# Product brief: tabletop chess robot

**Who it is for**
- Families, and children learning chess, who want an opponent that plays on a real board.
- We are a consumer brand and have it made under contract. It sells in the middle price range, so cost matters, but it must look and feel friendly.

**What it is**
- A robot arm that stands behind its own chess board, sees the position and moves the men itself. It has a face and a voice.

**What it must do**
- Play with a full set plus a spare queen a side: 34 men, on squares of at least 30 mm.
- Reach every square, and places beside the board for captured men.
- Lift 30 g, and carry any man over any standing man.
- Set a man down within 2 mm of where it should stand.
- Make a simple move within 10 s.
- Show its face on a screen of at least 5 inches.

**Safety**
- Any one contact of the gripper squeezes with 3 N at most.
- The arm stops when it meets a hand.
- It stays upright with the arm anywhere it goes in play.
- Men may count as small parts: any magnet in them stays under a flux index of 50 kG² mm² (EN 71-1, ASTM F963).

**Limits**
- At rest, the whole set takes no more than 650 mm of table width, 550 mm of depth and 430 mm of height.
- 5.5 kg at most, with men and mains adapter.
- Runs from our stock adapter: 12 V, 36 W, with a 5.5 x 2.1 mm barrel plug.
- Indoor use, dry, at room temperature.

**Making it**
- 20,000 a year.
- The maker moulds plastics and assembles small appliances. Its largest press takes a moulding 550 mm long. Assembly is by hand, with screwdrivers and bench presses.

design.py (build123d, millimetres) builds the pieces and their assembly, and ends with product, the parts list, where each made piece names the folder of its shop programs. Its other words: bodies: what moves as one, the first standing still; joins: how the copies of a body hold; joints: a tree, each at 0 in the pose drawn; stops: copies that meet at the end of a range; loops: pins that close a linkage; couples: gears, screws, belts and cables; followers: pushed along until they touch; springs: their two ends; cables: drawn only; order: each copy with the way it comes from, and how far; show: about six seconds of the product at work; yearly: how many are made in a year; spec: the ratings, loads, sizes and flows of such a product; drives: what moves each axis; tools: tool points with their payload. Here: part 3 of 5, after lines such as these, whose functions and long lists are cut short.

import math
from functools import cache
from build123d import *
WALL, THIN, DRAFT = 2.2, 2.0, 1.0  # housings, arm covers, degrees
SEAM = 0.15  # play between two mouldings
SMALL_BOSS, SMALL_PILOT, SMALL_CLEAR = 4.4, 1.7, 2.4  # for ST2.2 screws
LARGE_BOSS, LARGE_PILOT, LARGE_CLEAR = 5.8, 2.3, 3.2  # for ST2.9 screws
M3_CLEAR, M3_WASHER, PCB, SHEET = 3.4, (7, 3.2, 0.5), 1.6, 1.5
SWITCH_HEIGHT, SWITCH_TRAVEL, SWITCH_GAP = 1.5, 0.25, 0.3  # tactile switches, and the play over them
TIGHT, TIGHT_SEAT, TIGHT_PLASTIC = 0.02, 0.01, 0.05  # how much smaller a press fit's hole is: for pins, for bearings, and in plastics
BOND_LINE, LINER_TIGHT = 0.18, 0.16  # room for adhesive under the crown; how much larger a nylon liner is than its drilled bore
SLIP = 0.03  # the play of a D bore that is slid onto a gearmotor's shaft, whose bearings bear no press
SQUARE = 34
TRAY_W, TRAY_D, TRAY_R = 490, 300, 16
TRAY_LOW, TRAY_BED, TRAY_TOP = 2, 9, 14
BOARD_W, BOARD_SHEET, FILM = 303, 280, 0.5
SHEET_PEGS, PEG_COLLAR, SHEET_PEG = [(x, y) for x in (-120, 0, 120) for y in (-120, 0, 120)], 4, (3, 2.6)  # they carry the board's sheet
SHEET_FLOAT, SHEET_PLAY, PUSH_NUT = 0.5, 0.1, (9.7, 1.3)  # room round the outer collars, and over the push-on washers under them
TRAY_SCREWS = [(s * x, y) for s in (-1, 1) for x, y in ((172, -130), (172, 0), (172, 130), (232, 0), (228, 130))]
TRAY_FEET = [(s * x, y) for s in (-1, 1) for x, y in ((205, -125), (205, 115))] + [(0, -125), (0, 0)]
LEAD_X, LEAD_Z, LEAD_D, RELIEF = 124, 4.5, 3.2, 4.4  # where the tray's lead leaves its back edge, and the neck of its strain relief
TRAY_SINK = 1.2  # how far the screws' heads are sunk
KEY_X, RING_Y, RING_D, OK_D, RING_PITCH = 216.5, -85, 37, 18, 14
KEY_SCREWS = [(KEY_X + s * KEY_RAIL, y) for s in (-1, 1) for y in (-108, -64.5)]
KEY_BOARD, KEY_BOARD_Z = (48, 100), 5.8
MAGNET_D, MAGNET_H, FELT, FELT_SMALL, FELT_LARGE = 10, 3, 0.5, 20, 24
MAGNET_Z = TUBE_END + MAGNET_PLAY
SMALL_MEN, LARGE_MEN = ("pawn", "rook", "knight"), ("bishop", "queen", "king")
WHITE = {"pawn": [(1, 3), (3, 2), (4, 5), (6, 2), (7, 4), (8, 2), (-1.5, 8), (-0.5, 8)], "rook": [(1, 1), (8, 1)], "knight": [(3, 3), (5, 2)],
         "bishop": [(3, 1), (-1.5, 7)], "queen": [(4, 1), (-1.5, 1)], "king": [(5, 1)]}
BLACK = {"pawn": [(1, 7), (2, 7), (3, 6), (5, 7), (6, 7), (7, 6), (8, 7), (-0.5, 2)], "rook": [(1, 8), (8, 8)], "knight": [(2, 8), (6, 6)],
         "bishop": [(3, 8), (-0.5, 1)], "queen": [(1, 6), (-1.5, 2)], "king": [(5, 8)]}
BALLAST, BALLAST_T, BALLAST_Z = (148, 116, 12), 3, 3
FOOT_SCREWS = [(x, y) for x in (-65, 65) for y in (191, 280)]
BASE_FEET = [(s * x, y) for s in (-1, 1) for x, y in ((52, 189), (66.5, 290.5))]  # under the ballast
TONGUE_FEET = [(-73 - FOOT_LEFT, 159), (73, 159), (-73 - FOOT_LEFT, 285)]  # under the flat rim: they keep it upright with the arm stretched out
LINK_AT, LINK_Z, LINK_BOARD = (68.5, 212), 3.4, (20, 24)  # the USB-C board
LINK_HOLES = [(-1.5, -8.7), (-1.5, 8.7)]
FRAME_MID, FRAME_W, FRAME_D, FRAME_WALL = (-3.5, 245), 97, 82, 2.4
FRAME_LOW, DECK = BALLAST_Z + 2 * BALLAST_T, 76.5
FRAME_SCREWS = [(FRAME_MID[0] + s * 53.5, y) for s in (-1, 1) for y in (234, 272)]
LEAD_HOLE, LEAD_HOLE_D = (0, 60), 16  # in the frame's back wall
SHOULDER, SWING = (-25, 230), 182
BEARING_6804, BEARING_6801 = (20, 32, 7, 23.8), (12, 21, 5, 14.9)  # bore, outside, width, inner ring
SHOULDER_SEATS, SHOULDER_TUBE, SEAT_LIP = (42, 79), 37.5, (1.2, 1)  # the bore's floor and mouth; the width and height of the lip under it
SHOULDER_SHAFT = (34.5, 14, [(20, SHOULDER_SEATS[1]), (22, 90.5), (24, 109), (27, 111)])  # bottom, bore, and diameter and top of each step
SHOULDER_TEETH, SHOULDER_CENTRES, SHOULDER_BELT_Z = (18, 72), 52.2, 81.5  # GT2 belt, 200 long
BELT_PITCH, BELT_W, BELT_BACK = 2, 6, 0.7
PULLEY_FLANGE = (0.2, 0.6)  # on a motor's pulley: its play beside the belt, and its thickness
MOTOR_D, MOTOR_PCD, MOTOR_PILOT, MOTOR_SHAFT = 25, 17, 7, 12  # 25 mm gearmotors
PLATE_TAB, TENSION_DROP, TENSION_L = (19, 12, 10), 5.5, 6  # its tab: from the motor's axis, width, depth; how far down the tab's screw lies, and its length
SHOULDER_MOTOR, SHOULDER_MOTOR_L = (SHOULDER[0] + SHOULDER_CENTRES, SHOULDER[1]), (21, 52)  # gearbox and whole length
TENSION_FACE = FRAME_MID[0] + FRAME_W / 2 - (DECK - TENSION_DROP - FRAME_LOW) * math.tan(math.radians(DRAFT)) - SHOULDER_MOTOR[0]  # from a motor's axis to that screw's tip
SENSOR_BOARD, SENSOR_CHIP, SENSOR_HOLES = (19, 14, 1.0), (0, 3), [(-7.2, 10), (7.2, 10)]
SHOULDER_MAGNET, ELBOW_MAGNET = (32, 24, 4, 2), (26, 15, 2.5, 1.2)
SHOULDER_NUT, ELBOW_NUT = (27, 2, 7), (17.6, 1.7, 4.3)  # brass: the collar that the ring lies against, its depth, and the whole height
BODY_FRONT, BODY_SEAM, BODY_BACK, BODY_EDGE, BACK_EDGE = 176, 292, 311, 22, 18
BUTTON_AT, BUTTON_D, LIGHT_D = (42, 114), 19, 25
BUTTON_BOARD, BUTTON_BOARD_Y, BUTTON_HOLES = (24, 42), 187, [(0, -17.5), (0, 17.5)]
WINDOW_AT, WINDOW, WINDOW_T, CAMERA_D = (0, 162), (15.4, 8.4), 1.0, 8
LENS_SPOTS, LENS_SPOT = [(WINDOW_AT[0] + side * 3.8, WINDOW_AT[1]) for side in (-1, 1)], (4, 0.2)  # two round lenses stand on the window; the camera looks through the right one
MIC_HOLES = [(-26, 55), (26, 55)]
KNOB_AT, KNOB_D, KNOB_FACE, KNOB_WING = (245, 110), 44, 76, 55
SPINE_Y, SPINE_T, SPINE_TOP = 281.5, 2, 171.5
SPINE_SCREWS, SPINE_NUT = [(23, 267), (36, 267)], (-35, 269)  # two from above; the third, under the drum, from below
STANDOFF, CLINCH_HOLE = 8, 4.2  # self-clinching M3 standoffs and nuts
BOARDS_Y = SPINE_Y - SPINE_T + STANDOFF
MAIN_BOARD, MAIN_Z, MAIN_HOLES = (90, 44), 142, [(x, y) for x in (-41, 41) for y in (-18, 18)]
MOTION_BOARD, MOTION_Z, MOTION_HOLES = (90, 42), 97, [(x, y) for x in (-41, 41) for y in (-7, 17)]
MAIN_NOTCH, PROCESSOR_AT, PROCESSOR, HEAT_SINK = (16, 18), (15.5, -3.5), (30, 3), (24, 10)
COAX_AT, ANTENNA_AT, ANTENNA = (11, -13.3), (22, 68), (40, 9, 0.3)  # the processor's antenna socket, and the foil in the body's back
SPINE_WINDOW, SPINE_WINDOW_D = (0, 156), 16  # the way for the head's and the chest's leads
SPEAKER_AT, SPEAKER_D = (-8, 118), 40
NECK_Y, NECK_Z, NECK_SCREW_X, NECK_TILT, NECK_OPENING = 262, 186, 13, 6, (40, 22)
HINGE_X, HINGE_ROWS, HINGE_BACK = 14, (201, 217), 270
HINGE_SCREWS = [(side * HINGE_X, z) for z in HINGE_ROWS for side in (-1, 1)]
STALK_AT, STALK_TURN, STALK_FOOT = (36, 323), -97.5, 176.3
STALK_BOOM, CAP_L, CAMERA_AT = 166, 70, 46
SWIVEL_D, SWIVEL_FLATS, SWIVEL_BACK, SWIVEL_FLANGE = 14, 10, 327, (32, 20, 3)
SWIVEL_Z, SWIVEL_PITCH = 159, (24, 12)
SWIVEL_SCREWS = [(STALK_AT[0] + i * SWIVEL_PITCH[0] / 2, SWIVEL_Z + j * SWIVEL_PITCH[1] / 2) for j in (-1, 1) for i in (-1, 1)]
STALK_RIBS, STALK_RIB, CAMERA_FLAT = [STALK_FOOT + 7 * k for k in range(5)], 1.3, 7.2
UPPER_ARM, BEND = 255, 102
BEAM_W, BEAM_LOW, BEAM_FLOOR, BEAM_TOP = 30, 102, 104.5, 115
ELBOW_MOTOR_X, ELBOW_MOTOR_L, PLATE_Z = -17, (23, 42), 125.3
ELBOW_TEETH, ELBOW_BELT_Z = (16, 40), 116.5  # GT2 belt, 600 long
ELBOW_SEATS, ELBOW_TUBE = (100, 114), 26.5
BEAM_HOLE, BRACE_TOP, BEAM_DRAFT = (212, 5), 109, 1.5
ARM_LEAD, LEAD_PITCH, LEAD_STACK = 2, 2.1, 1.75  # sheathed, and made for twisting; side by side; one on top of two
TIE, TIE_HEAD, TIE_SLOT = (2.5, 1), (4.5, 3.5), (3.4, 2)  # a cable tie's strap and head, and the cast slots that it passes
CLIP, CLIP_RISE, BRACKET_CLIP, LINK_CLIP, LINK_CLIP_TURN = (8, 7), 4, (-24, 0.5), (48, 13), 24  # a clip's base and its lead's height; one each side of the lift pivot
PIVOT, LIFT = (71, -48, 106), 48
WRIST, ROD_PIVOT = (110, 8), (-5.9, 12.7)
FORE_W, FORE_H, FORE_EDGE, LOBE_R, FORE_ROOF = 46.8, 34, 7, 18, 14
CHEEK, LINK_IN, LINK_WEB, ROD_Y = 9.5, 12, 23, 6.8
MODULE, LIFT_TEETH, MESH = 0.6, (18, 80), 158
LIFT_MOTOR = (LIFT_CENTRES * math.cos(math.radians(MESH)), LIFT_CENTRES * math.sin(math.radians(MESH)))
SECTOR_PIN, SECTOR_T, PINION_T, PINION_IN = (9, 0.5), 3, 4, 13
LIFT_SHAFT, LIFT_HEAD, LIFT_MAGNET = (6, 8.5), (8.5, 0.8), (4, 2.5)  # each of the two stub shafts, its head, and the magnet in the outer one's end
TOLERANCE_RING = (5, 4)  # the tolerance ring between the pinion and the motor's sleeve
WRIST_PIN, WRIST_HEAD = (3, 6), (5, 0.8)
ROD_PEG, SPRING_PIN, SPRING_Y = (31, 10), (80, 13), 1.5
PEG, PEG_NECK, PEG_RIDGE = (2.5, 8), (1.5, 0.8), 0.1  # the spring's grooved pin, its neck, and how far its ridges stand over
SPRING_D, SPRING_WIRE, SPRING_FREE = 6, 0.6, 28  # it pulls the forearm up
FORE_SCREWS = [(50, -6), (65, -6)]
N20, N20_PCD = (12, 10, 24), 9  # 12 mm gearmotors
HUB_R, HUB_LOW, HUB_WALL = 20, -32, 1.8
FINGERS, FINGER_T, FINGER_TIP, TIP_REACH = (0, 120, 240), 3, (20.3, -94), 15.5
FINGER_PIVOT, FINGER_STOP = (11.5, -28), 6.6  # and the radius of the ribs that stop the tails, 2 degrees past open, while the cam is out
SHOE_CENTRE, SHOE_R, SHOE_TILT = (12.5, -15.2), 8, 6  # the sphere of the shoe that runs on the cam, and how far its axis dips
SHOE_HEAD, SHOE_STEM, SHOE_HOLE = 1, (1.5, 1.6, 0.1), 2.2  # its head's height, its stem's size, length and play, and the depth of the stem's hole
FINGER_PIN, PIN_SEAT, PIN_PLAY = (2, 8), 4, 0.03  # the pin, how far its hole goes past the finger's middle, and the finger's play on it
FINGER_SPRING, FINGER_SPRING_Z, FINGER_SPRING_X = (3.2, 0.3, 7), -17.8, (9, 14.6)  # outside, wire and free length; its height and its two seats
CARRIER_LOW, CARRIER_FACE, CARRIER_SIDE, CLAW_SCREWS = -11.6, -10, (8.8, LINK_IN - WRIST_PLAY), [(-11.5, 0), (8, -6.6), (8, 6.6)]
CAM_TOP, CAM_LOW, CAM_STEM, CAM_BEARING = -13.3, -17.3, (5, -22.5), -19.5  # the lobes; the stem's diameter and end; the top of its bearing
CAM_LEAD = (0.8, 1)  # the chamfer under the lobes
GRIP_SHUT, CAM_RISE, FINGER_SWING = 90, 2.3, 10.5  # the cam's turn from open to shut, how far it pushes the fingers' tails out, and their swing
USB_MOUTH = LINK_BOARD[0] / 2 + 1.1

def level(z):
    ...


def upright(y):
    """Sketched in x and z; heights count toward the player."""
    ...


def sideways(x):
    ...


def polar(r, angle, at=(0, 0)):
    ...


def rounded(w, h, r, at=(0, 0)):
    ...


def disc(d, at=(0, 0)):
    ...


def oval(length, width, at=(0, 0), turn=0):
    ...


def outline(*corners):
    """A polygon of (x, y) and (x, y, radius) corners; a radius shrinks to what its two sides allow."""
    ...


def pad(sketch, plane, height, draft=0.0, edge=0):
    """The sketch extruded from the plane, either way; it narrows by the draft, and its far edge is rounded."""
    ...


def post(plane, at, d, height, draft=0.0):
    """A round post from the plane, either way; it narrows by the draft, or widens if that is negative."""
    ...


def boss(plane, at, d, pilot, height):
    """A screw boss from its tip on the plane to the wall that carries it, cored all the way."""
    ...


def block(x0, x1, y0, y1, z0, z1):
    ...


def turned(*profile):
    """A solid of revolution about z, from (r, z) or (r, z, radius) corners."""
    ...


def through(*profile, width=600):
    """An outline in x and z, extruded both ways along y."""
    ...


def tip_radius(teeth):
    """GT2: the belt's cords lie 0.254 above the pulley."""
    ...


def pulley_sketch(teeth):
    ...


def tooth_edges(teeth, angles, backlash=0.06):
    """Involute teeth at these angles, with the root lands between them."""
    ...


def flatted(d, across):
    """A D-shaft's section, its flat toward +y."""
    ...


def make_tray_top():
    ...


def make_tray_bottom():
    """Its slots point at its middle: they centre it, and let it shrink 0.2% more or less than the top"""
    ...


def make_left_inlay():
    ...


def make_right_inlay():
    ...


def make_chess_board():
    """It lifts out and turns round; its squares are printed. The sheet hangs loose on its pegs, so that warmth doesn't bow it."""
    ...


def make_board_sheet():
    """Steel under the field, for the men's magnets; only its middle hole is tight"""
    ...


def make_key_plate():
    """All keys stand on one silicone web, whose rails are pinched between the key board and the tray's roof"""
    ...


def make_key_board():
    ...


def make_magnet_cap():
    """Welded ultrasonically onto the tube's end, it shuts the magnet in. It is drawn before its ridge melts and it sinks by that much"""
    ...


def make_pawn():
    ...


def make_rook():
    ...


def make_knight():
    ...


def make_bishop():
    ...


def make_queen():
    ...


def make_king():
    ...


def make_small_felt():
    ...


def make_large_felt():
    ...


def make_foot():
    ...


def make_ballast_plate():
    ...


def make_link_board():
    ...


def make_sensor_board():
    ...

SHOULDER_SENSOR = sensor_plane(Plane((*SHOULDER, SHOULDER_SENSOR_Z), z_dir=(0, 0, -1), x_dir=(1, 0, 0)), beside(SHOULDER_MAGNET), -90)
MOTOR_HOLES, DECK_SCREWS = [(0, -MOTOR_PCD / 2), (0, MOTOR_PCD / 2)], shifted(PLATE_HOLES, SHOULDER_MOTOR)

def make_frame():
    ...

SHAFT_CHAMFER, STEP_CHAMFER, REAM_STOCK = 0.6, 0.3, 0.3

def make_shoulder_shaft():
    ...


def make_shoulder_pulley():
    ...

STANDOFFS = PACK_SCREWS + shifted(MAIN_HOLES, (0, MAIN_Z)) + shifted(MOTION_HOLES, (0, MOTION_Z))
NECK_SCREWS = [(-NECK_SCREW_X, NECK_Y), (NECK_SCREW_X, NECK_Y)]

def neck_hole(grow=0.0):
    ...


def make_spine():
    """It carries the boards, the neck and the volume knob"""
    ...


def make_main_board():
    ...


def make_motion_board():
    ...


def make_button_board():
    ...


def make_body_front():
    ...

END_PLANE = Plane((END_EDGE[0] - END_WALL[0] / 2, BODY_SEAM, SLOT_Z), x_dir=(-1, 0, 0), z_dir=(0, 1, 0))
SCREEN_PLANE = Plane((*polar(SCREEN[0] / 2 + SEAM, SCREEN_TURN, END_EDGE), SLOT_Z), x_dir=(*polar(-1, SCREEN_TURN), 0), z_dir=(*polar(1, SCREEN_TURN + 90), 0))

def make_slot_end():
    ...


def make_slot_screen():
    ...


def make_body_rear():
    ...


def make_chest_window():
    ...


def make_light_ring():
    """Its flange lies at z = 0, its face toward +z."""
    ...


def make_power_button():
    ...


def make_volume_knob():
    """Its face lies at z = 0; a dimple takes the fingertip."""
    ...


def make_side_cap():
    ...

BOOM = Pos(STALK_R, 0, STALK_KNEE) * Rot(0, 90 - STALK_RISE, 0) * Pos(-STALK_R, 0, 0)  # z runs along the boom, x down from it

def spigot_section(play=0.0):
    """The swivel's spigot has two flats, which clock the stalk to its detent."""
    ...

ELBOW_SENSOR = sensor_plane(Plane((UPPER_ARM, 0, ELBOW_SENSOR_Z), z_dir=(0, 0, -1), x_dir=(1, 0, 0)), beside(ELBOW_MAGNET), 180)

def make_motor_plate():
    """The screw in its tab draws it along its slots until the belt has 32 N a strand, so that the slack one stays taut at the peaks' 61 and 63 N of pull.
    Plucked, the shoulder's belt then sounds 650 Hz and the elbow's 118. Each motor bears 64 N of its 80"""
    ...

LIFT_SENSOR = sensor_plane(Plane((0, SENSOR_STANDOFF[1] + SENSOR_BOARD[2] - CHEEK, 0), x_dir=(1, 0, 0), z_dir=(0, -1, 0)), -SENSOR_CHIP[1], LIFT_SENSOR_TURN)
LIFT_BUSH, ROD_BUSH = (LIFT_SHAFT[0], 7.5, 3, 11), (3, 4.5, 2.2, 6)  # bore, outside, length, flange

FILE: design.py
def sector_blank(less):
    """Fifteen teeth of the lift's wheel, on a hub for the shaft and the driving pin"""
    pitch = 360 / LIFT_TEETH[1]
    edges = tooth_edges(LIFT_TEETH[1], [MESH - LIFT + (k + 0.5) * pitch for k in range(-3, 12)])
    corners = [edges[-1] @ 1, polar(20, 165), (-2, -5), (0, 0), (4, 4), polar(20, 96), edges[0] @ 0]
    with BuildPart() as sector:
        with BuildSketch():
            add(Face(Wire(edges + [Edge.make_line(a, b) for a, b in zip(corners, corners[1:])])))
            add([disc(12), oval(17, 8, (SECTOR_PIN[0] / 2, SECTOR_PIN[1] / 2), 3)])
            add([disc(LIFT_SHAFT[0] - less), disc(2.5 - less, SECTOR_PIN)], mode=Mode.SUBTRACT)
        extrude(amount=SECTOR_T, dir=(0, 0, 1))
    return sector.part


def make_lift_sector():
    return sector_blank(TIGHT)


def make_lift_shaft():
    """A stub that is pressed in up to its head, on z = 0; its end is bored for the sensor's magnet"""
    (d, length), (head, high), (magnet, depth) = LIFT_SHAFT, LIFT_HEAD, LIFT_MAGNET
    with BuildPart() as shaft:
        add(turned((0, high), (head / 2, high), (head / 2, 0), (d / 2, 0), (d / 2, STEP_CHAMFER - length), (d / 2 - STEP_CHAMFER, -length), (0, -length)))
        add(post(level(-length), (0, 0), magnet + 0.1, depth), mode=Mode.SUBTRACT)
    return shaft.part


def make_lift_pinion():
    """It sits on a tolerance ring, which slips before a hand on the claw can strip the gearbox"""
    teeth = LIFT_TEETH[0]
    edges = tooth_edges(teeth, [MESH + 180 + 360 * k / teeth for k in range(teeth)])
    with BuildPart() as pinion:
        with BuildSketch():
            add(Face(Wire(edges + [Edge.make_line(edges[-1] @ 1, edges[0] @ 0)])))
            Circle((TOLERANCE_RING[0] - TIGHT_PLASTIC) / 2, mode=Mode.SUBTRACT)
        extrude(amount=PINION_T, dir=(0, 0, 1))
    return pinion.part


def fore_body(inset=0.0):
    length = WRIST[0] + FORE_W / 2 + 60
    return pad(oval(length - 2 * inset, FORE_W - 2 * inset, (length / 2 - 60, 0)), level(-LOBE_R - 1), FORE_H + LOBE_R + 1 - inset, 0.7, FORE_EDGE - inset)


def fore_side(inset=0.0, roof=FORE_ROOF):
    """The forearm seen from the side: the lobe round the pivot, and the rise to its flat underside."""
    r, slope, slant = LOBE_R - inset, 303, 130
    start, leave = polar(r, slant), polar(r, slope)
    knee = (leave[0] + (inset - leave[1]) / math.tan(math.radians(slope - 270)), inset)
    top = (start[0] + (roof - polar(LOBE_R, slant)[0]) * 1.3, start[1] + (FORE_H - polar(LOBE_R, slant)[1]) * 1.3)
    with BuildSketch() as sketch:
        with BuildLine():
            CenterArc((0, 0), r, slant, slope - slant)
            FilletPolyline(leave, knee, (150, inset), radius=10 + inset)
            Polyline((150, inset), (150, top[1]), top, start)
        make_face()
    return pad(sketch.sketch, upright(40), 80)


def make_forearm_cover():
    with BuildPart() as cover:
        add(fore_body())
        add(fore_body(THIN), mode=Mode.SUBTRACT)
        add(fore_side(), mode=Mode.INTERSECT)
        add([boss(level(LINK_WEB + SHEET), at, SMALL_BOSS, SMALL_PILOT, FORE_H - LINK_WEB - SHEET - 1) for at in FORE_SCREWS])
    return cover.part


def fore_wells():
    return [post(level(LINK_WEB - THIN), at, 4.8, -LINK_WEB, -0.5) for at in FORE_SCREWS]


def make_forearm_plate():
    with BuildPart() as plate:
        add(fore_side() - fore_side(THIN))
        add(fore_body(THIN + SEAM) & block(-4, WRIST[0] - 20, -30, 30, -30, THIN), mode=Mode.INTERSECT)
        add(pad(oval(80, 2 * HUB_R + 0.4, (WRIST[0] + 5, 0)), level(-1), 4), mode=Mode.SUBTRACT)  # room for the claw to swing
        add([pad(rounded(11, 3.4, 0.8, (7, side * 17)), level(-LOBE_R), 10) for side in (-1, 1)], mode=Mode.SUBTRACT)
        add([post(level(LINK_WEB), at, 7.4, 1 - LINK_WEB, -0.5) for at in FORE_SCREWS])
        add(fore_wells() + [post(level(LINK_WEB), at, SMALL_CLEAR, -3) for at in FORE_SCREWS], mode=Mode.SUBTRACT)
    return plate.part


# ---------------------------------------------------------------- claw: on the wrist pivot, z up

SLOT_ROOF, CHEEK_TOP = -21.4, -19.6  # of the fingers' slots, and of the cheeks beside them


def hub_body(inset=0.0):
    r = HUB_R - inset
    return turned((0, 1 if inset else 0), (r, 1 if inset else 0), (r - 0.3, -4, 12), (15.7 - inset, -23), *([] if inset else [(15.1, -23.3)]),
                  (14.7 - inset, HUB_LOW + inset, 1), (0, HUB_LOW + inset))


def finger_slots():
    slot = pad(rounded(14, FINGER_T + 0.4, 0, (14.5, 0)), level(HUB_LOW - 1), SLOT_ROOF - HUB_LOW + 1, 0.5)
    return [slot.rotate(Axis.Z, a) for a in FINGERS]


def tail_rooms():
    """Over each slot, the way for the finger's tail and the cradle of its spring"""
    width, seat_x = FINGER_SPRING[0] + 0.3, FINGER_SPRING_X[1]
    rooms = [pad(rounded(8, width + grow, 0, (x - 4, 0)), level(z), 8, -0.5) for x, z, grow in ((13, SLOT_ROOF, 0), (seat_x, CHEEK_TOP, 0.1))]
    return [room.rotate(Axis.Z, a) for room in rooms for a in FINGERS]


def cam_bearing():
    """A tube for the cam's stem; the raised quarter of its rim is the stop that the grip homes on"""
    top = CAM_LOW - 0.3
    tube = boss(level(top), (0, 0), CAM_STEM[0] + 2.8, CAM_STEM[0] + 0.2, HUB_LOW + 1 - top)
    return tube - block(-5, 5, 0, 5, CAM_BEARING, top) - block(0, 5, -5, 0, CAM_BEARING, top)


def tail_stop():
    """A rib on that tube"""
    start = CAM_STEM[0] / 2 + 1
    return pad(rounded(FINGER_STOP - start, 1, 0, ((FINGER_STOP + start) / 2, 0)), level(SLOT_ROOF), HUB_LOW + 1 - SLOT_ROOF, -0.5)


def hub_rim_cut():
    """The rim drops at the back, where the link and the rod come in."""
    notches = [pad(rounded(22, 4.4, 0, (-14, side * (LINK_IN + 1))), level(2), -14.5, DRAFT) for side in (-1, 1)]
    return through((5, 2), (3, -2.6), (-4, -2.6), (-8, -9.7), (-30, -9.7), (-30, 2)).fuse(*notches)


@cache
def hub_moulding():
    with BuildPart() as inside:
        add([pad(rounded(10, 10.4, 0, (13, 0)), level(HUB_LOW + 1), CHEEK_TOP - HUB_LOW - 1, DRAFT).rotate(Axis.Z, a) for a in FINGERS])
        add([pad(rounded(6, 6.2, 0, (15, 0)), level(CHEEK_TOP), 4, DRAFT).rotate(Axis.Z, a) for a in FINGERS] + [cam_bearing()])
        add([tail_stop().rotate(Axis.Z, a) for a in FINGERS])
        add([post(level(CARRIER_LOW), at, SMALL_BOSS - 0.2, HUB_LOW + 1 - CARRIER_LOW, -0.5) for at in CLAW_SCREWS])
        add([post(level(CARRIER_LOW), at, SMALL_PILOT, -6, 0.5) for at in CLAW_SCREWS], mode=Mode.SUBTRACT)
        add(hub_body(0.9), mode=Mode.INTERSECT)
    with BuildPart() as hub:
        add(hub_body())
        add([hub_body(HUB_WALL), hub_rim_cut()], mode=Mode.SUBTRACT)
        add(inside.part)
        add(finger_slots() + tail_rooms(), mode=Mode.SUBTRACT)
    return hub.part


def make_claw_hub():
    with BuildPart() as hub:
        add(hub_moulding())
        add([post(upright(PIN_SEAT), FINGER_PIVOT, FINGER_PIN[0] - TIGHT, 18).rotate(Axis.Z, a) for a in FINGERS], mode=Mode.SUBTRACT)
    return hub.part


DOME_TOP = 11


def dome(inset=0.0):
    r = HUB_R - inset
    return Solid.make_sphere(r, Plane.XY.rotated((0, 0, 180))) & block(-30, 30, -30, 30, 0, DOME_TOP)


def dome_half():
    return through((5.7, CARRIER_LOW - 1), (40, CARRIER_LOW - 1), (40, 12), (6.5, 12))


def dome_throat():
    """What lies inside the dome's upper edge."""
    return post(level(DOME_TOP + 1), (0, 0), 29.3, CARRIER_LOW - DOME_TOP - 2, 0.6)


@cache
def carrier_moulding():
    """The motor's seat, two cheeks for the wrist pins, and the dark dome that shows when the forearm is raised."""
    y0, y1 = CARRIER_SIDE
    ear = [(-10, CARRIER_LOW), (14, CARRIER_LOW), (14, DOME_TOP), (6, DOME_TOP), (2, 6.5)]
    with BuildPart() as carrier:
        add((dome() - dome(1.6)) & dome_half())
        add(pad(outline((-14, -3, 2), (-9, -y1 + 1), (8, -y1 + 1), (14, -3, 2), (14, 3, 2), (8, y1 - 1), (-9, y1 - 1), (-14, 3, 2)), level(CARRIER_LOW),
                CARRIER_FACE - CARRIER_LOW))
        for side, rest in ((-1, [(-9.5, 5, 3)]), (1, [(-2, 17, 4), (-9.8, 17, 4)])):
            taper = pad(rounded(60, y1 - y0, 0, (0, side * (y0 + y1) / 2)), level(CARRIER_LOW), 30, 0.5)
            add((through(*ear, *rest) & taper) - (dome_half() - dome_throat()))
            add(pad(rounded(11, y1 - y0 - 0.5, 0, (13.5, side * (y0 + y1) / 2)), level(DOME_TOP), -DOME_TOP, 0.6) & dome(0.4))
        add([post(level(CARRIER_LOW), at, d, 2) for at, d in [((0, 0), 4.1)] + [((x, 0), 1.8) for x in (-N20_PCD / 2, N20_PCD / 2)] + [(at,
            SMALL_CLEAR) for at in CLAW_SCREWS]], mode=Mode.SUBTRACT)
    return carrier.part


WRIST_BORE = 3.05


def make_claw_carrier():
    with BuildPart() as carrier:
        add(carrier_moulding())
        add([post(upright(12), (0, 0), WRIST_BORE, 24), post(upright(12), ROD_PIVOT, 3 - TIGHT_PLASTIC, 4)], mode=Mode.SUBTRACT)
    return carrier.part


GRIP_SHAFT = 9.5  # how far the motor's shaft stands out


def cam_flank(turn, less=0.0):
    """Where the cam touches a finger's shoe after this turn; the centre of the shoe's sphere runs on an even spiral."""
    r = SHOE_CENTRE[0] + CAM_RISE * turn / GRIP_SHUT
    return polar(-SHOE_R - less, turn - math.degrees(math.atan2(CAM_RISE / math.radians(GRIP_SHUT), r)), polar(r, turn))


def cam_lobes(less=0.0):
    flank = Edge.make_spline([cam_flank(-50)] + [cam_flank(turn, less) for turn in (-25, 0, 20, 40, 60, 80, GRIP_SHUT + 6 - 6 * less)])
    flanks = [flank.rotate(Axis.Z, a) for a in FINGERS]
    return Face(Wire([edge for a, b in zip(flanks, flanks[1:] + flanks[:1]) for edge in (a, Edge.make_line(a @ 1, b @ 0))]))


def make_claw_cam():
    """Three lobes push the fingers' tails outward; their forces cancel, and none runs along the motor's shaft.
    It slides on the shaft's flat, shut in between the shaft's end and the hub's tube"""
    (less, high), end = CAM_LEAD, CARRIER_FACE - GRIP_SHAFT
    with BuildPart() as cam:
        for z, sketch in ((CAM_LOW, cam_lobes(less)), (CAM_LOW + high, cam_lobes())):
            with BuildSketch(level(z)):
                add(sketch)
        loft(ruled=True)
        add([pad(cam_lobes(), level(CAM_TOP), CAM_LOW + high - CAM_TOP), pad(disc(CAM_STEM[0]), level(CAM_LOW), CAM_STEM[1] - CAM_LOW, 0.5, 0.4)])
        add(block(-3.8, -2, 0, 2, CAM_BEARING + 0.3, CAM_LOW))  # the lug that meets the stop
        add(pad(flatted(3 + SLIP, 2.5 + SLIP).rotate(Axis.Z, 180), level(CAM_TOP), end - CAM_TOP), mode=Mode.SUBTRACT)  # the motor's 3 mm D-shaft
        add([post(level(CAM_TOP), (0, 0), 3.6, -0.8, 45), post(level(end), (0, 0), 1.8, CAM_STEM[1] - end)], mode=Mode.SUBTRACT)
    return cam.part


SHOE_SEAT = polar(SHOE_R - SHOE_HEAD, 180 + SHOE_TILT, SHOE_CENTRE)
SHOE = Plane((*SHOE_SEAT, 0), x_dir=(0, 0, 1), z_dir=(*polar(1, 180 + SHOE_TILT), 0))  # in the finger's own axes

def finger_moulding(bore):
    """A lever, drawn in radius and height; its tail carries the shoe and the spring's spigot."""
    (x, z), (tx, tz), seat_x = FINGER_PIVOT, FINGER_TIP, FINGER_SPRING_X[0]
    blade = [(12.7, -36.5, 10), (16.6, -52, 60), (tx - 1.2, tz + 10, 30), (tx - 1.1, tz + 0.9), (tx + 1.1, tz + 0.9), (tx + 1.3, tz + 10, 30), (21.6, -52, 60), (18.9, -34.5, 10)]
    top, low = (polar(side * 1.7, 90 + SHOE_TILT, SHOE_SEAT) for side in (1, -1))
    tail = [(x + 2, z + 3.5), (seat_x, FINGER_SPRING_Z - 1.9), (seat_x, top[1], 0.8), top, low, (x - 2.7, z, 3)]
    with BuildPart() as finger:
        with BuildSketch(level(-FINGER_T / 2)):
            add(outline(*blade, *tail))
            add(disc(bore, FINGER_PIVOT), mode=Mode.SUBTRACT)
        extrude(amount=FINGER_T, dir=(0, 0, 1))
        add(post(sideways(seat_x), (FINGER_SPRING_Z, 0), FINGER_SPRING[0] - 2 * FINGER_SPRING[1] - 0.2, 1.2, 10))
    return finger.part


def make_finger():
    with BuildPart() as finger:
        add(finger_moulding(FINGER_PIN[0] + PIN_PLAY))
        add(post(SHOE, (0, 0), SHOE_STEM[0], -SHOE_HOLE), mode=Mode.SUBTRACT)
    return finger.part


def make_finger_shoe():
    """Unfilled nylon, bonded in and greased, with no parting line on its face. At 1.3 and 2.5 N on the tip it presses the cam with 55 and 66 MPa,
    where acetal begins to yield at 105"""
    r, (d, length, play) = FINGER_T / 2, SHOE_STEM
    stem, centre = (d - play) / 2, SHOE_HEAD - SHOE_R
    rim = centre + math.sqrt(SHOE_R ** 2 - r ** 2)
    with BuildPart() as shoe:
        with BuildSketch(Plane.XZ):
            with BuildLine():
                Polyline((r, rim), (r, 0), (stem, 0), (stem, STEP_CHAMFER - length), (stem - 0.2, -length), (0, -length), (0, SHOE_HEAD))
                RadiusArc((0, SHOE_HEAD), (r, rim), SHOE_R)
            make_face()
        revolve(axis=Axis.Z)
    return shoe.part


FINGER_SPRING_L = FINGER_SPRING_X[1] - FINGER_SPRING_X[0]


def make_finger_spring():
    """It keeps the shoe on the cam, so that the finger has no play, and gives when the finger is pinched"""
    return ring(FINGER_SPRING[0], FINGER_SPRING[0] - 2 * FINGER_SPRING[1], FINGER_SPRING_L)


def make_finger_tip():
    """A soft boot with a fan-shaped lip that hooks under a man's collar."""
    tx, tz = FINGER_TIP
    with BuildPart() as tip:
        add(pad(outline((tx + 2, -2.3, 0.6), (tx + 2, 2.3, 0.6), (tx - 1.6, 2.6), (TIP_REACH - 0.3, 4.4, 0.5), (TIP_REACH + 0.3, 0, 5), (TIP_REACH - 0.3, -4.4, 0.5),
                        (tx - 1.6, -2.6)), level(tz), 1.6))
        add(pad(rounded(3.9, 4.6, 0.6, (tx, 0)), level(tz + 1), 4.6))
        add(block(tx - 1.1, tx + 1.1, -FINGER_T / 2, FINGER_T / 2, tz + 0.9, tz + 7), mode=Mode.SUBTRACT)
    return tip.part


# ---------------------------------------------------------------- bought parts

HEADS = {("TAPPING", 2.2): (4.2, 1.8), ("TAPPING", 2.9): (5.5, 2.4), ("ISO7380", 3): (5.7, 1.65), ("ISO7045", 3): (5.6, 2.4), ("ISO7045", 2): (4, 1.6),
         ("ISO7045", 1.6): (3.2, 1.3)}


@cache
def screw(standard, d, length):
    across, high = HEADS[standard, d]
    point = [(0.1 * d, -length), (d / 2, 0.8 * d - length)] if standard == "TAPPING" else [(0.38 * d, -length), (d / 2, 0.12 * d - length)]
    crown = [(across / 2, 0.3), (0.4 * across, 0.6 * high), (0.2 * across, high)] if standard == "ISO7380" else [(across / 2, 0.55 * high), (0.3 * across, high)]
    with BuildPart() as part:
        add(turned((0, -length), *point, (d / 2, 0), (across / 2, 0), *crown, (0, high)))
        with BuildSketch(level(high)):
            if standard == "ISO7380":
                RegularPolygon(1, 6, major_radius=False)
            else:
                Rectangle(0.5 * across, 0.12 * across)
                Rectangle(0.12 * across, 0.5 * across)
        extrude(amount=-0.55 * high, mode=Mode.SUBTRACT)
    return part.part


@cache
def dowel(d, length):
    c = 0.1 * d if d < 5 else 0.2
    return turned((0, 0), (d / 2 - c, 0), (d / 2, c), (d / 2, length - c), (d / 2 - c, length), (0, length))


def neck_pin(d, length):
    """DIN 1469: a neck for a spring's hook at one end; at the other, three ridges that bite in the hole, drawn as a band"""
    r, ridge, head = d / 2, (d + PEG_RIDGE) / 2, length - PEG_NECK[1]
    neck = [(r, head - PEG_NECK[1]), (PEG_NECK[0] / 2, head - PEG_NECK[1], 0.3), (PEG_NECK[0] / 2, head, 0.3), (r, head)]
    return turned((0, 0), (r - 0.1, 0), (ridge, 0.2), (ridge, SHEET), (r, length / 2), *neck, (r, length, 0.3), (0, length))


@cache
def ring(outside, bore, height):
    return turned((bore / 2, 0), (outside / 2, 0), (outside / 2, height), (bore / 2, height))


def rubber_foot(height):
    return turned((0, -height), (4.2, -height), (5, 0), (0, 0))


def inner_ring(bearing):
    return ring(bearing[3], bearing[0], bearing[2])


def outer_ring(bearing):
    return ring(bearing[1], bearing[3] + 0.4, bearing[2])


def bearing_spacers(bearing, low, high):
    """Between the inner and between the outer rings, ground to one length, so that the nut doesn't load the balls."""
    bore, outside, width = bearing[:3]
    return [Pos(0, 0, low + width) * ring(*sizes, high - low - 2 * width) for sizes in ((bore + 2, bore + 0.1), (outside - 0.1, outside - 2 * SEAT_LIP[0]))]


def locknut(bearing, magnet, sizes):
    """A round nut with slots for a pin spanner; its nose bears on the inner ring only, and its collar seats the magnet."""
    (collar, depth, height), bore, nose, body = sizes, bearing[0] / 2, bearing[3] / 2 - 0.1, (magnet[1] - 0.05) / 2
    with BuildPart() as nut:
        add(turned((bore, -height), (body, -height), (body, -depth), (collar / 2, -depth), (collar / 2, -0.5), (nose, -0.5), (nose, 0), (bore, 0)))
        with Locations((0, 0, -height)):
            Box(collar, 2, 2, mode=Mode.SUBTRACT)
    return nut.part


def ring_magnet(magnet, nut):
    return Pos(0, 0, -nut[1] - magnet[2]) * ring(*magnet[:3])


def wrist_pin():
    return Pos(0, 0, -WRIST_PIN[1]) * dowel(WRIST_PIN[0], WRIST_PIN[1] + WRIST_HEAD[1]) + post(level(0), (0, 0), *WRIST_HEAD)


def pinion_sleeve():
    return post(level(0), (0, 0), TOLERANCE_RING[1], PINION_T) - pad(flatted(3 + SLIP, 2.5 + SLIP), level(0), PINION_T)


def hex_nut(bore, flats, height):
    with BuildPart() as nut:
        with BuildSketch():
            RegularPolygon(flats / 2, 6, major_radius=False)
            Circle(bore / 2, mode=Mode.SUBTRACT)
        extrude(amount=height)
    return nut.part


def push_nut():
    """Its rim lies on z = 0, and its prongs bite in the peg."""
    (across, high), r = PUSH_NUT, SHEET_PEG[0] / 2 - 0.04
    return turned((across / 2, 0), (2, 0), (r, 0.3 - high), (r, -high), (2.2, -0.2), (across / 2, -0.2))


def clinch_nut():
    return turned((1.5, -0.9), (CLINCH_HOLE / 2, -0.9), (CLINCH_HOLE / 2, 0), (3.15, 0), (3.15, 1.5), (1.5, 1.5))


def bush(bore, outside, length, flange):
    """A flanged plain bearing; its flange stands on z = 0."""
    return turned((bore / 2 + 0.02, 0.75 - length), (outside / 2, 0.75 - length), (outside / 2, 0), (flange / 2, 0), (flange / 2, 0.75), (bore / 2 + 0.02, 0.75))


def gearmotor_case(gearbox, length):
    with BuildPart() as case:
        r = MOTOR_D / 2
        add(turned((0, -length), (4, -length), (4, 1.5 - length), (r - 0.3, 1.5 - length, 1), (r - 0.3, -gearbox), (r, -gearbox), (r, 0), (MOTOR_PILOT / 2, 0),
                   (MOTOR_PILOT / 2, 1.4), (2.02, 1.4), (2.02, -6), (0, -6)))
        add([post(level(0), at, 3, -5) for at in MOTOR_HOLES], mode=Mode.SUBTRACT)
    return case.part


def d_shaft(d, across, low, flat, top):
    return post(level(low), (0, 0), d, top - low) - block(-d, d, across - d / 2, d, flat, top + 1)


def n20_case(encoder=False):
    """The board on its end carries a keyed socket, and on the grip's motor a Hall encoder."""
    w, h, length = N20
    end = -length - 0.8
    with BuildPart() as case:
        add([block(-w / 2, w / 2, -h / 2, h / 2, -9, 0), post(level(0), (0, 0), w, -length) & block(-w, w, -h / 2, h / 2, -length, -9), post(level(0), (0, 0), 4, 0.7)])
        add(block(-9 if encoder else -w / 2, w / 2, -h / 2, h / 2, end, -length))
        add([block(-9, -5.5, -3.4, 3.4, end - 1.75, end), post(level(end), (0, 0), 8, -3.5)] if encoder else block(-2, 2, 0.75, h / 2, end - 2.9, end))
        add([post(level(1), (0, 0), 3.04, -5)] + [post(level(0), (x, 0), 1.6, -2.5) for x in (-N20_PCD / 2, N20_PCD / 2)], mode=Mode.SUBTRACT)
    return case.part


def small_pulley(teeth):
    """Its belt runs from z = 0 up."""
    flange, (play, t) = 2 * tip_radius(teeth) + 3, PULLEY_FLANGE
    with BuildPart() as pulley:
        add([pad(pulley_sketch(teeth), level(-play), BELT_W + 2 * play), post(level(-play), (0, 0), flange, -t), post(level(BELT_W + play), (0, 0), flange, t)])
        add(pad(flatted(4 + SLIP, 3.5 + SLIP), level(-1), 9), mode=Mode.SUBTRACT)
    return pulley.part


def belt(teeth, centres):
    """From the small pulley on the origin to the large one on +x; the belt's own teeth are left out"""
    def loop(grow):
        r0, r1 = (tip_radius(n) + grow for n in teeth)
        wrap = math.degrees(math.acos((r0 - r1) / centres))
        with BuildSketch() as sketch:
            with BuildLine():
                CenterArc((0, 0), r0, wrap, 360 - 2 * wrap)
                CenterArc((centres, 0), r1, -wrap, 2 * wrap)
                for side in (-1, 1):
                    Line(polar(r0, side * wrap), polar(r1, side * wrap, (centres, 0)))
            make_face()
        return pad(sketch.sketch, level(0), BELT_W)
    return loop(BELT_BACK) - loop(0)


def jack():
    return turned((0, -13), (3.25, -13), (3.25, -8), (4, -8), (4, 0), (5, 0), (5, 2), (2.85, 2), (2.85, -7), (1, -7), (1, 0), (0, 0))


def camera(length):
    return turned((0, 0), (CAMERA_D / 2, 0), (CAMERA_D / 2, length), (2, length), (1.5, length - 0.6), (0, length - 0.4))


def board_camera():
    return camera(8.2) - block(CAMERA_FLAT - CAMERA_D / 2, CAMERA_D, -CAMERA_D, CAMERA_D, -1, 10)


def processor():
    """A module with castellated edges: its board, the can over its chips, and the antenna's socket."""
    side, high = PROCESSOR
    return pad(rounded(side, side, 0), level(0), 1) + pad(rounded(HEAT_SINK[0], HEAT_SINK[0], 0), level(0), high) + post(level(1), COAX_AT, 2, 1.3)


def speaker():
    r = SPEAKER_D / 2
    return turned((0, -11), (10, -11), (10, -6), (r - 3, -2.5), (r, -2.5), (r, 0), (r - 2, 0), (6, -3), (0, -2))


def heat_sink():
    side, high = HEAT_SINK
    with BuildPart() as sink:
        add(block(-side / 2, side / 2, -side / 2, side / 2, 0, high))
        with Locations((0, 0, high)), GridLocations(3.8, 1, 6, 1):
            Box(2.8, side, 2 * high - 3, mode=Mode.SUBTRACT)
    return sink.part


def usb_socket():
    """USB-C: a mouth of 8.34 x 2.56, from z = 0 down."""
    return pad(oval(9, 3.2), level(0), -7.3) - pad(oval(8.34, 2.56), level(0), -6.2)


def usb_plug():
    """Its shell is drawn into the socket's springs."""
    return pad(oval(8.38, 2.6), level(0), -6.2) + pad(oval(10.6, 5.6), level(0), 14) + post(level(14), (0, 0), 5, 6, 4)


def switch_case():
    return pad(rounded(5.2, 5.2, 0), level(0), SWITCH_HEIGHT - SWITCH_TRAVEL - 0.1) - post(level(0.5), (0, 0), 2.04, 1)


def bushing(hole, length, tight=0.04):
    """A nylon liner that keeps leads off a metal edge, flared at both mouths; its flange stands on z = 0."""
    r, outer = hole / 2, (hole + tight) / 2
    return turned((r - 0.5, 1 - length, 2), (r - 0.15, -length), (outer, -length), (outer, 0), (r + 1, 0), (r + 1, 0.5), (r - 0.2, 0.5), (r - 0.5, 0.2))


def neck_bushing():
    under = level(SPINE_TOP - SPINE_T)
    with BuildPart() as part:
        add([pad(neck_hole(0.02), under, SPINE_T + 0.7), pad(neck_hole(1), under, -0.5)])
        add(pad(neck_hole(-0.5), under.offset(-1), SPINE_T + 2), mode=Mode.SUBTRACT)
    return part.part


def cable_tie(low, saddle, on_top=0.0):
    """Drawn tight round three leads that run along x and the saddle that they lie on; a fourth on top of them adds to its height."""
    (width, t), y, top = TIE, 1.5 * LEAD_PITCH, saddle + ARM_LEAD + on_top
    with BuildPart() as tie:
        with BuildSketch(Plane.YZ):
            add(outline((-y - t, low - t, t), (y + t, low - t, t), (y + t, top + t, 2 * t + on_top / 2), (-y - t, top + t, 2 * t + on_top / 2)))
            add(outline((-y, low), (y, low), (y, top, t + on_top / 2), (-y, top, t + on_top / 2)), mode=Mode.SUBTRACT)
        extrude(amount=width / 2, both=True)
        add(pad(rounded(TIE_HEAD[0], TIE_HEAD[0], 0.6, (0, saddle)), upright(-y), TIE_HEAD[1]))
    return tie.part


def cable_clip():
    """Its base sticks on z = 0, and the lead snaps in along x."""
    jaws = outline((-2, 0), (2, 0), (2, CLIP_RISE + 1.5, 1), (-2, CLIP_RISE + 1.5, 1))
    with BuildPart() as clip:
        add([pad(rounded(*CLIP, 1), level(0), 1), pad(jaws, sideways(-2), 4)])
        add([post(sideways(-2), (0, CLIP_RISE), ARM_LEAD, 4), block(-2, 2, -0.7, 0.7, CLIP_RISE, CLIP_RISE + 2)], mode=Mode.SUBTRACT)
    return clip.part


def shaft_liner(low, bore, steps):
    return Pos(0, 0, steps[-1][1]) * bushing(bore, steps[-1][1] - low, LINER_TIGHT)


def strain_relief():
    """Its two collars take the wall between them; its sleeve points along +z."""
    with BuildPart() as relief:
        add([pad(rounded(width, RELIEF, 0), level(z), height) for width, z, height in ((9, -WALL - 2.2, 2), (RELIEF, -WALL - 0.2, WALL + 0.25), (7, 0.05, 1))])
        add(post(level(1), (0, 0), RELIEF - 0.1, 5, 2))
        add(post(level(-5), (0, 0), LEAD_D, 12), mode=Mode.SUBTRACT)
    return relief.part


HINGE_BASE = SPINE_TOP + 2


def neck_hinge_base():
    lug = outline((NECK_Y - 5, HINGE_BASE), (NECK_Y + 5, HINGE_BASE), (NECK_Y + 4, NECK_Z + 4, 4), (NECK_Y - 4, NECK_Z + 4, 4))
    with BuildPart() as base:
        add([pad(rounded(36, 20, 2, (0, NECK_Y)), level(SPINE_TOP), 2)] + [pad(lug, sideways(s * 5), s * 3) for s in (-1, 1)])
        add([pad(neck_hole(), level(SPINE_TOP), 2), post(sideways(-9), (NECK_Y, NECK_Z), 4.04, 18)] + [post(level(SPINE_TOP), at, 3.2, 2) for at in NECK_SCREWS],
            mode=Mode.SUBTRACT)
    return base.part


def neck_hinge_leaf():
    """Its toe and its heel meet the base at the ends of the tilt."""
    toe, (low, high) = 6, HINGE_ROWS
    heel = (toe * math.sin(math.radians(NECK_TILT)) - (NECK_Z - HINGE_BASE)) / math.cos(math.radians(NECK_TILT)) + NECK_Z
    cheek = outline((NECK_Y - toe, HINGE_BASE), (NECK_Y + toe, heel), (HINGE_BACK, NECK_Z), (HINGE_BACK, high + 4), (HINGE_BACK - 2, high + 4), (NECK_Y - toe, NECK_Z + 3, 4))
    with BuildPart() as leaf:
        add(pad(rounded(2 * HINGE_X + 8, high - low + 10, 2, (0, (low + high) / 2)), upright(HINGE_BACK), 2))
        for s in (-1, 1):
            add([pad(cheek, sideways(s * 8.1), s * 1.8), post(sideways(s * 8.1), (NECK_Y, NECK_Z), 4, -s * 3.1)])
        add([post(upright(HINGE_BACK), at, LARGE_CLEAR, 2) for at in HINGE_SCREWS], mode=Mode.SUBTRACT)
    return leaf.part


SWIVEL_LOW, SWIVEL_TOP, STALK_FOLD = 146, 170, (-30, 80)  # a knock turns the stalk out of its detent either way


def swivel_body():
    """A C-shaped collar at its foot ends the swing."""
    with BuildPart() as body:
        add([post(level(SWIVEL_LOW + 3), STALK_AT, 16, SWIVEL_TOP - SWIVEL_LOW - 3),
             pad(rounded(*SWIVEL_FLANGE[:2], 2, (STALK_AT[0], SWIVEL_Z)), upright(SWIVEL_BACK), SWIVEL_FLANGE[2])])
        add(Pos(*STALK_AT, SWIVEL_LOW) * Rot(0, 0, 30 + STALK_FOLD[1]) * Solid.make_cylinder(8, 3, angle=330 + STALK_FOLD[0] - STALK_FOLD[1]))
        add([post(level(SWIVEL_LOW), STALK_AT, 10.04, 30)] + [post(upright(SWIVEL_BACK), at, LARGE_CLEAR, SWIVEL_FLANGE[2]) for at in SWIVEL_SCREWS], mode=Mode.SUBTRACT)
    return body.part


def swivel_spigot():
    """The stalk stands on its shoulder, and a head keeps it there."""
    head = STALK_RIBS[-1] + STALK_RIB
    with BuildPart() as spigot:
        add([post(level(SWIVEL_LOW), STALK_AT, 10, SWIVEL_TOP - SWIVEL_LOW), post(level(SWIVEL_TOP), STALK_AT, SWIVEL_D, STALK_FOOT - SWIVEL_TOP)])
        add([STALK * pad(spigot_section(), level(STALK_FOOT), head - STALK_FOOT), post(level(head), STALK_AT, SWIVEL_FLATS + 2, 2)])
        add(Pos(*STALK_AT, SWIVEL_LOW) * Solid.make_cylinder(8, 2.9, angle=30))
        add(post(level(SWIVEL_LOW), STALK_AT, 6.5, 70), mode=Mode.SUBTRACT)
    return spigot.part


def knob_encoder():
    return block(-6, 6, -6, 6, -6.5, 0) + post(level(0), (0, 0), 7, 5.5) - post(level(-2), (0, 0), 6.04, 8)


# ---------------------------------------------------------------- where things stand

def on(plane, at=(0, 0), flip=False):
    """A place on a plane; with flip, its z points the other way."""
    return Plane(plane.from_local_coords(at), x_dir=plane.x_dir, z_dir=-plane.z_dir if flip else plane.z_dir).location


def tilt(angle):
    return Rot(0, -angle, 0)


GROUND = Location()
UPPER = Pos(*SHOULDER) * Rot(0, 0, SWING)
ELBOW = UPPER * Pos(UPPER_ARM, 0) * Rot(0, 0, BEND)
ROOT = ELBOW * Pos(*PIVOT)
FORE = ROOT * tilt(LIFT)
ROD = ROOT * Pos(ROD_PIVOT[0], 0, ROD_PIVOT[1]) * tilt(LIFT) * Pos(-ROD_PIVOT[0], 0, -ROD_PIVOT[1])
CLAW = FORE * Pos(WRIST[0], 0, WRIST[1]) * tilt(-LIFT)
FINGER = [CLAW * Rot(0, 0, a) for a in FINGERS]
STALK = Pos(*STALK_AT) * Rot(0, 0, STALK_TURN)
CAP = STALK * BOOM * Pos(0, 0, STALK_BOOM)
MAIN, MOTION = (Plane((0, BOARDS_Y, z), x_dir=(-1, 0, 0), z_dir=(0, 1, 0)).location for z in (MAIN_Z, MOTION_Z))
BUTTON_PCB = on(upright(BUTTON_BOARD_Y + PCB), BUTTON_AT)
KEY_PCB, LINK_PCB = Pos(KEY_X, RING_Y, KEY_BOARD_Z), Pos(*LINK_AT, LINK_Z)
LIFT_DRIVE, GRIP_DRIVE = ROOT * on(upright(-CHEEK), LIFT_MOTOR), CLAW * on(level(CARRIER_FACE), flip=True)
ELBOW_DRIVE = UPPER * on(level(PLATE_Z + SHEET), (ELBOW_MOTOR_X, 0), flip=True)
SHOULDER_DRIVE, MODULE_PLACE = Pos(*SHOULDER_MOTOR, DECK), MAIN * Pos(*PROCESSOR_AT, PCB)
PLATES = [SHOULDER_DRIVE, UPPER * Pos(ELBOW_MOTOR_X, 0, PLATE_Z) * Rot(0, 0, 180)]
# The motors' pulleys and the pinion's sleeve are slid on, with retaining compound, up to where the shafts' flats end
SHOULDER_FLAT, ELBOW_FLAT = SHOULDER_BELT_Z - sum(PULLEY_FLANGE) - DECK, PLATE_Z + SHEET - ELBOW_BELT_Z - BELT_W - sum(PULLEY_FLANGE)
LIFT_FLAT = PINION_IN - CHEEK
CLIPS = [ROOT * on(upright(CHEEK + SHEET), BRACKET_CLIP, True), FORE * on(upright(LINK_IN + SHEET), LINK_CLIP, True) * Rot(0, 0, -LINK_CLIP_TURN)]
SENSORS = [SHOULDER_SENSOR.location, UPPER * ELBOW_SENSOR.location, ROOT * LIFT_SENSOR.location]
PLUG = Plane((LINK_AT[0] + USB_MOUTH, LINK_AT[1], LINK_Z + PCB + 1.6), x_dir=(0, 1, 0), z_dir=(1, 0, 0)).location


def spot(frame, *point):
    return list((frame * Pos(*point)).position)


def way(frame, *direction):
    return list(Vector(spot(frame, *direction)) - frame.position)


LIFT_HEADS = (-LINK_IN - SHEET - SECTOR_T, LINK_IN + SHEET)  # the faces that the stub shafts' heads stop on
SPRING_ENDS = spot(ROD, ROD_PEG[0], SPRING_Y, ROD_PEG[1]), spot(FORE, SPRING_PIN[0], SPRING_Y, SPRING_PIN[1])
SPRING_L = math.dist(*SPRING_ENDS) - 2.5
SPRING = Plane(SPRING_ENDS[0], z_dir=Vector(SPRING_ENDS[1]) - Vector(SPRING_ENDS[0])).offset(1.25).location


def make_balance_spring():
    return ring(SPRING_D, SPRING_D - 2 * SPRING_WIRE, SPRING_L)


def squares(side, kind):
    """Places of the men of one colour and kind; knights look across the board."""
    return [Pos((file - 4.5) * SQUARE, (rank - 4.5) * SQUARE, TRAY_TOP + FELT) * Rot(0, 0, 90 if side is WHITE else -90) for file, rank in side[kind]]


SMALL_PLACES, LARGE_PLACES = ([place for kind in kinds for side in (WHITE, BLACK) for place in squares(side, kind)] for kinds in (SMALL_MEN, LARGE_MEN))


if __name__ == "__main__":
    men = {"pawn": make_pawn(), "rook": make_rook(), "knight": make_knight(), "bishop": make_bishop(), "queen": make_queen(), "king": make_king()}
    small_felt, large_felt, ballast, sensor_board, side_cap = make_small_felt(), make_large_felt(), make_ballast_plate(), make_sensor_board(), make_side_cap()
    finger, finger_tip, finger_spring, magnet_cap, motor_plate = make_finger(), make_finger_tip(), make_finger_spring(), make_magnet_cap(), make_motor_plate()
    lift_shaft, pinion_place = make_lift_shaft(), ROOT * on(upright(-PINION_IN), LIFT_MOTOR)
    finger_shoe, beam_tie, lead_clip = make_finger_shoe(), cable_tie(BEAM_LOW, BRACE_TOP, LEAD_STACK), cable_clip()
    shoulder_spacers, elbow_spacers = bearing_spacers(BEARING_6804, *SHOULDER_SEATS), bearing_spacers(BEARING_6801, *ELBOW_SEATS)
    tray_foot, base_foot, lift_bush, rod_bush = rubber_foot(TRAY_LOW), rubber_foot(BALLAST_Z), bush(*LIFT_BUSH), bush(*ROD_BUSH)
    st22, st22_long, st29, m3, m2 = screw("TAPPING", 2.2, 6.5), screw("TAPPING", 2.2, 9.5), screw("TAPPING", 2.9, 9.5), screw("ISO7380", 3, 6), screw("ISO7045", 2, 5)
    shoulder_bearings = [Pos(*SHOULDER, z) for z in (SHOULDER_SEATS[0], SHOULDER_SEATS[1] - BEARING_6804[2])]
    elbow_bearings = [ELBOW * Pos(0, 0, z) for z in (ELBOW_SEATS[0], ELBOW_SEATS[1] - BEARING_6801[2])]
    assembly = Compound(children=[
        make_tray_top(),  # Tray top-1
        make_tray_bottom(),  # Tray bottom-1
        make_left_inlay(),  # Left inlay-1
        make_right_inlay(),  # Right inlay-1
        make_key_plate(),  # Key plate-1
        KEY_PCB * make_key_board(),  # Key board-1
        *[on(level(KEY_BOARD_Z), at, True) * st22 for at in KEY_SCREWS],  # Key board screw
        *[on(level(TRAY_LOW + TRAY_SINK), at, True) * st22 for at in TRAY_SCREWS],  # Tray screw
        on(upright(TRAY_D / 2), (LEAD_X, LEAD_Z), True) * strain_relief(),  # Lead relief-1
        *[Pos(*at, TRAY_LOW) * tray_foot for at in TRAY_FEET],  # Tray foot
        make_chess_board(),  # Chess board-1
        Pos(0, 0, TRAY_TOP - THIN - FILM) * make_board_sheet(),  # Board sheet-1
        *[Pos(*at, TRAY_TOP - THIN - FILM - SHEET_PLAY) * push_nut() for at in SHEET_PEGS],  # Sheet washer
        *[place * men["pawn"] for place in squares(WHITE, "pawn")],  # White pawn
        *[place * men["pawn"] for place in squares(BLACK, "pawn")],  # Black pawn
        *[place * men["rook"] for place in squares(WHITE, "rook")],  # White rook
        *[place * men["rook"] for place in squares(BLACK, "rook")],  # Black rook
        *[place * men["knight"] for place in squares(WHITE, "knight")],  # White knight
        *[place * men["knight"] for place in squares(BLACK, "knight")],  # Black knight
        *[place * men["bishop"] for place in squares(WHITE, "bishop")],  # White bishop
        *[place * men["bishop"] for place in squares(BLACK, "bishop")],  # Black bishop
        *[place * men["queen"] for place in squares(WHITE, "queen")],  # White queen
        *[place * men["queen"] for place in squares(BLACK, "queen")],  # Black queen
        *[place * men["king"] for place in squares(WHITE, "king")],  # White king
        *[place * men["king"] for place in squares(BLACK, "king")],  # Black king
        *[place * Pos(0, 0, MAGNET_Z) * dowel(MAGNET_D, MAGNET_H) for place in SMALL_PLACES + LARGE_PLACES],  # Chessman magnet
        *[place * magnet_cap for place in SMALL_PLACES + LARGE_PLACES],  # Magnet cap
        *[place * Pos(0, 0, -FELT) * small_felt for place in SMALL_PLACES],  # Small felt
        *[place * Pos(0, 0, -FELT) * large_felt for place in LARGE_PLACES],  # Large felt

        make_foot(),  # Foot-1
        *[Pos(0, 0, BALLAST_Z + k * BALLAST_T) * ballast for k in range(2)],  # Ballast plate
        *[on(level(BALLAST_Z), at, True) * screw("TAPPING", 2.9, 16) for at in FOOT_SCREWS],  # Foot screw
        *[on(level(BALLAST_Z), at, True) * screw("ISO7380", 3, 12) for at in FRAME_SCREWS],  # Frame screw
        *[Pos(*at, BALLAST_Z) * base_foot for at in BASE_FEET + TONGUE_FEET],  # Base foot
        LINK_PCB * make_link_board(),  # Link board-1
        *[LINK_PCB * on(level(0), at, True) * st22 for at in LINK_HOLES],  # Link board screw
        PLUG * usb_socket(),  # Tray socket-1
        PLUG * usb_plug(),  # Tray plug-1
        make_frame(),  # Frame-1
        on(upright(FRAME_MID[1] + FRAME_D / 2 - 0.72), LEAD_HOLE, True) * bushing(LEAD_HOLE_D, 3.5),  # Frame bushing-1
        *[place * outer_ring(BEARING_6804) for place in shoulder_bearings],  # Shoulder bearing outer
        *[place * inner_ring(BEARING_6804) for place in shoulder_bearings],  # Shoulder bearing inner
        Pos(*SHOULDER) * shoulder_spacers[0],  # Shoulder spacer-1
        Pos(*SHOULDER) * shoulder_spacers[1],  # Shoulder outer spacer-1
        *[place * motor_plate for place in PLATES],  # Motor plate
        *[place * on(sideways(TENSION_FACE + TENSION_L), (0, -TENSION_DROP)) * screw("ISO7380", 3, TENSION_L) for place in PLATES],  # Tension screw
        *[Pos(*at, DECK + SHEET) * m3 for at in DECK_SCREWS],  # Shoulder plate screw
        SHOULDER_DRIVE * gearmotor_case(*SHOULDER_MOTOR_L),  # Shoulder motor-1
        SHOULDER_DRIVE * d_shaft(4, 3.5, -6, SHOULDER_FLAT, MOTOR_SHAFT),  # Shoulder motor shaft-1
        *[SHOULDER_DRIVE * Pos(*at, SHEET) * screw("ISO7380", 3, 5) for at in MOTOR_HOLES],  # Shoulder motor screw
        Pos(*SHOULDER_MOTOR, SHOULDER_BELT_Z) * small_pulley(SHOULDER_TEETH[0]),  # Shoulder motor pulley-1
        Pos(*SHOULDER_MOTOR, SHOULDER_BELT_Z) * Rot(0, 0, 180) * belt(SHOULDER_TEETH, SHOULDER_CENTRES),  # Shoulder belt-1
        UPPER * make_shoulder_shaft(),  # Shoulder shaft-1
        UPPER * shaft_liner(*SHOULDER_SHAFT),  # Shoulder liner-1
        UPPER * make_shoulder_pulley(),  # Shoulder pulley-1
        UPPER * Pos(0, 0, SHOULDER_SEATS[0]) * locknut(BEARING_6804, SHOULDER_MAGNET, SHOULDER_NUT),  # Shoulder nut-1
        UPPER * Pos(0, 0, SHOULDER_SEATS[0]) * ring_magnet(SHOULDER_MAGNET, SHOULDER_NUT),  # Shoulder magnet-1
        *[place * sensor_board for place in SENSORS],  # Sensor board
        *[place * Pos(*at, SENSOR_BOARD[2]) * m2 for place in SENSORS[:2] for at in SENSOR_HOLES],  # Sensor screw

        make_spine(),  # Spine-1
        *[Pos(*at, DECK + SPINE_T) * m3 for at in SPINE_SCREWS],  # Spine screw
        on(level(DECK - 2.5), SPINE_NUT, True) * m3,  # Deck screw-1
        Pos(*SPINE_NUT, DECK + SPINE_T) * clinch_nut(),  # Deck nut-1
        *[on(level(SPINE_TOP - SPINE_T), at, True) * clinch_nut() for at in NECK_SCREWS],  # Neck nut

        on(upright(SPINE_Y - SPINE_T), SPINE_WINDOW) * bushing(SPINE_WINDOW_D, SPINE_T + 0.7),  # Spine bushing-1
        *[on(upright(SPINE_Y - SPINE_T), at, True) * ring(CLINCH_HOLE, 3, STANDOFF) for at in STANDOFFS],  # Standoff
        MAIN * make_main_board(),  # Main board-1
        MODULE_PLACE * processor(),  # Processor-1
        MODULE_PLACE * Pos(0, 0, PROCESSOR[1]) * heat_sink(),  # Heat sink-1
        MOTION * make_motion_board(),  # Motion board-1
        *[place * Pos(*at, PCB) * m3 for place, holes in ((MAIN, MAIN_HOLES), (MOTION, MOTION_HOLES)) for at in holes],  # Board screw
        on(sideways(KNOB_WING), KNOB_AT) * knob_encoder(),  # Volume encoder-1
        on(sideways(KNOB_WING - 2), KNOB_AT) * dowel(6, 17),  # Volume encoder shaft-1
        on(sideways(KNOB_WING + SPINE_T), KNOB_AT) * hex_nut(7, 10, 2),  # Encoder nut-1
        on(sideways(KNOB_FACE), KNOB_AT) * make_volume_knob(),  # Volume knob-1
        make_body_front(),  # Body front-1
        make_chest_window(),  # Chest window-1
        on(upright(BODY_FRONT + 15.3), LENS_SPOTS[1]) * camera(6),  # Chest camera-1
        on(upright(BODY_FRONT + 13), MIC_HOLES[1]) * dowel(4, 2.7),  # Microphone-1
        on(upright(BODY_FRONT + 4), BUTTON_AT) * make_light_ring(),  # Light ring-1
        on(upright(BODY_FRONT + 4), BUTTON_AT) * make_power_button(),  # Power button-1
        BUTTON_PCB * make_button_board(),  # Button board-1
        BUTTON_PCB * Pos(0, 0, PCB) * switch_case(),  # Power switch-1
        BUTTON_PCB * post(level(PCB + SWITCH_HEIGHT), (0, 0), 2, 0.5 + SWITCH_TRAVEL - SWITCH_HEIGHT),  # Power switch plunger-1
        *[BUTTON_PCB * on(level(0), at, True) * st22 for at in BUTTON_HOLES],  # Button board screw
        make_body_rear(),  # Body rear-1
        END_PLANE.location * make_slot_end(),  # Slot end-1
        SCREEN_PLANE.location * make_slot_screen(),  # Slot screen-1
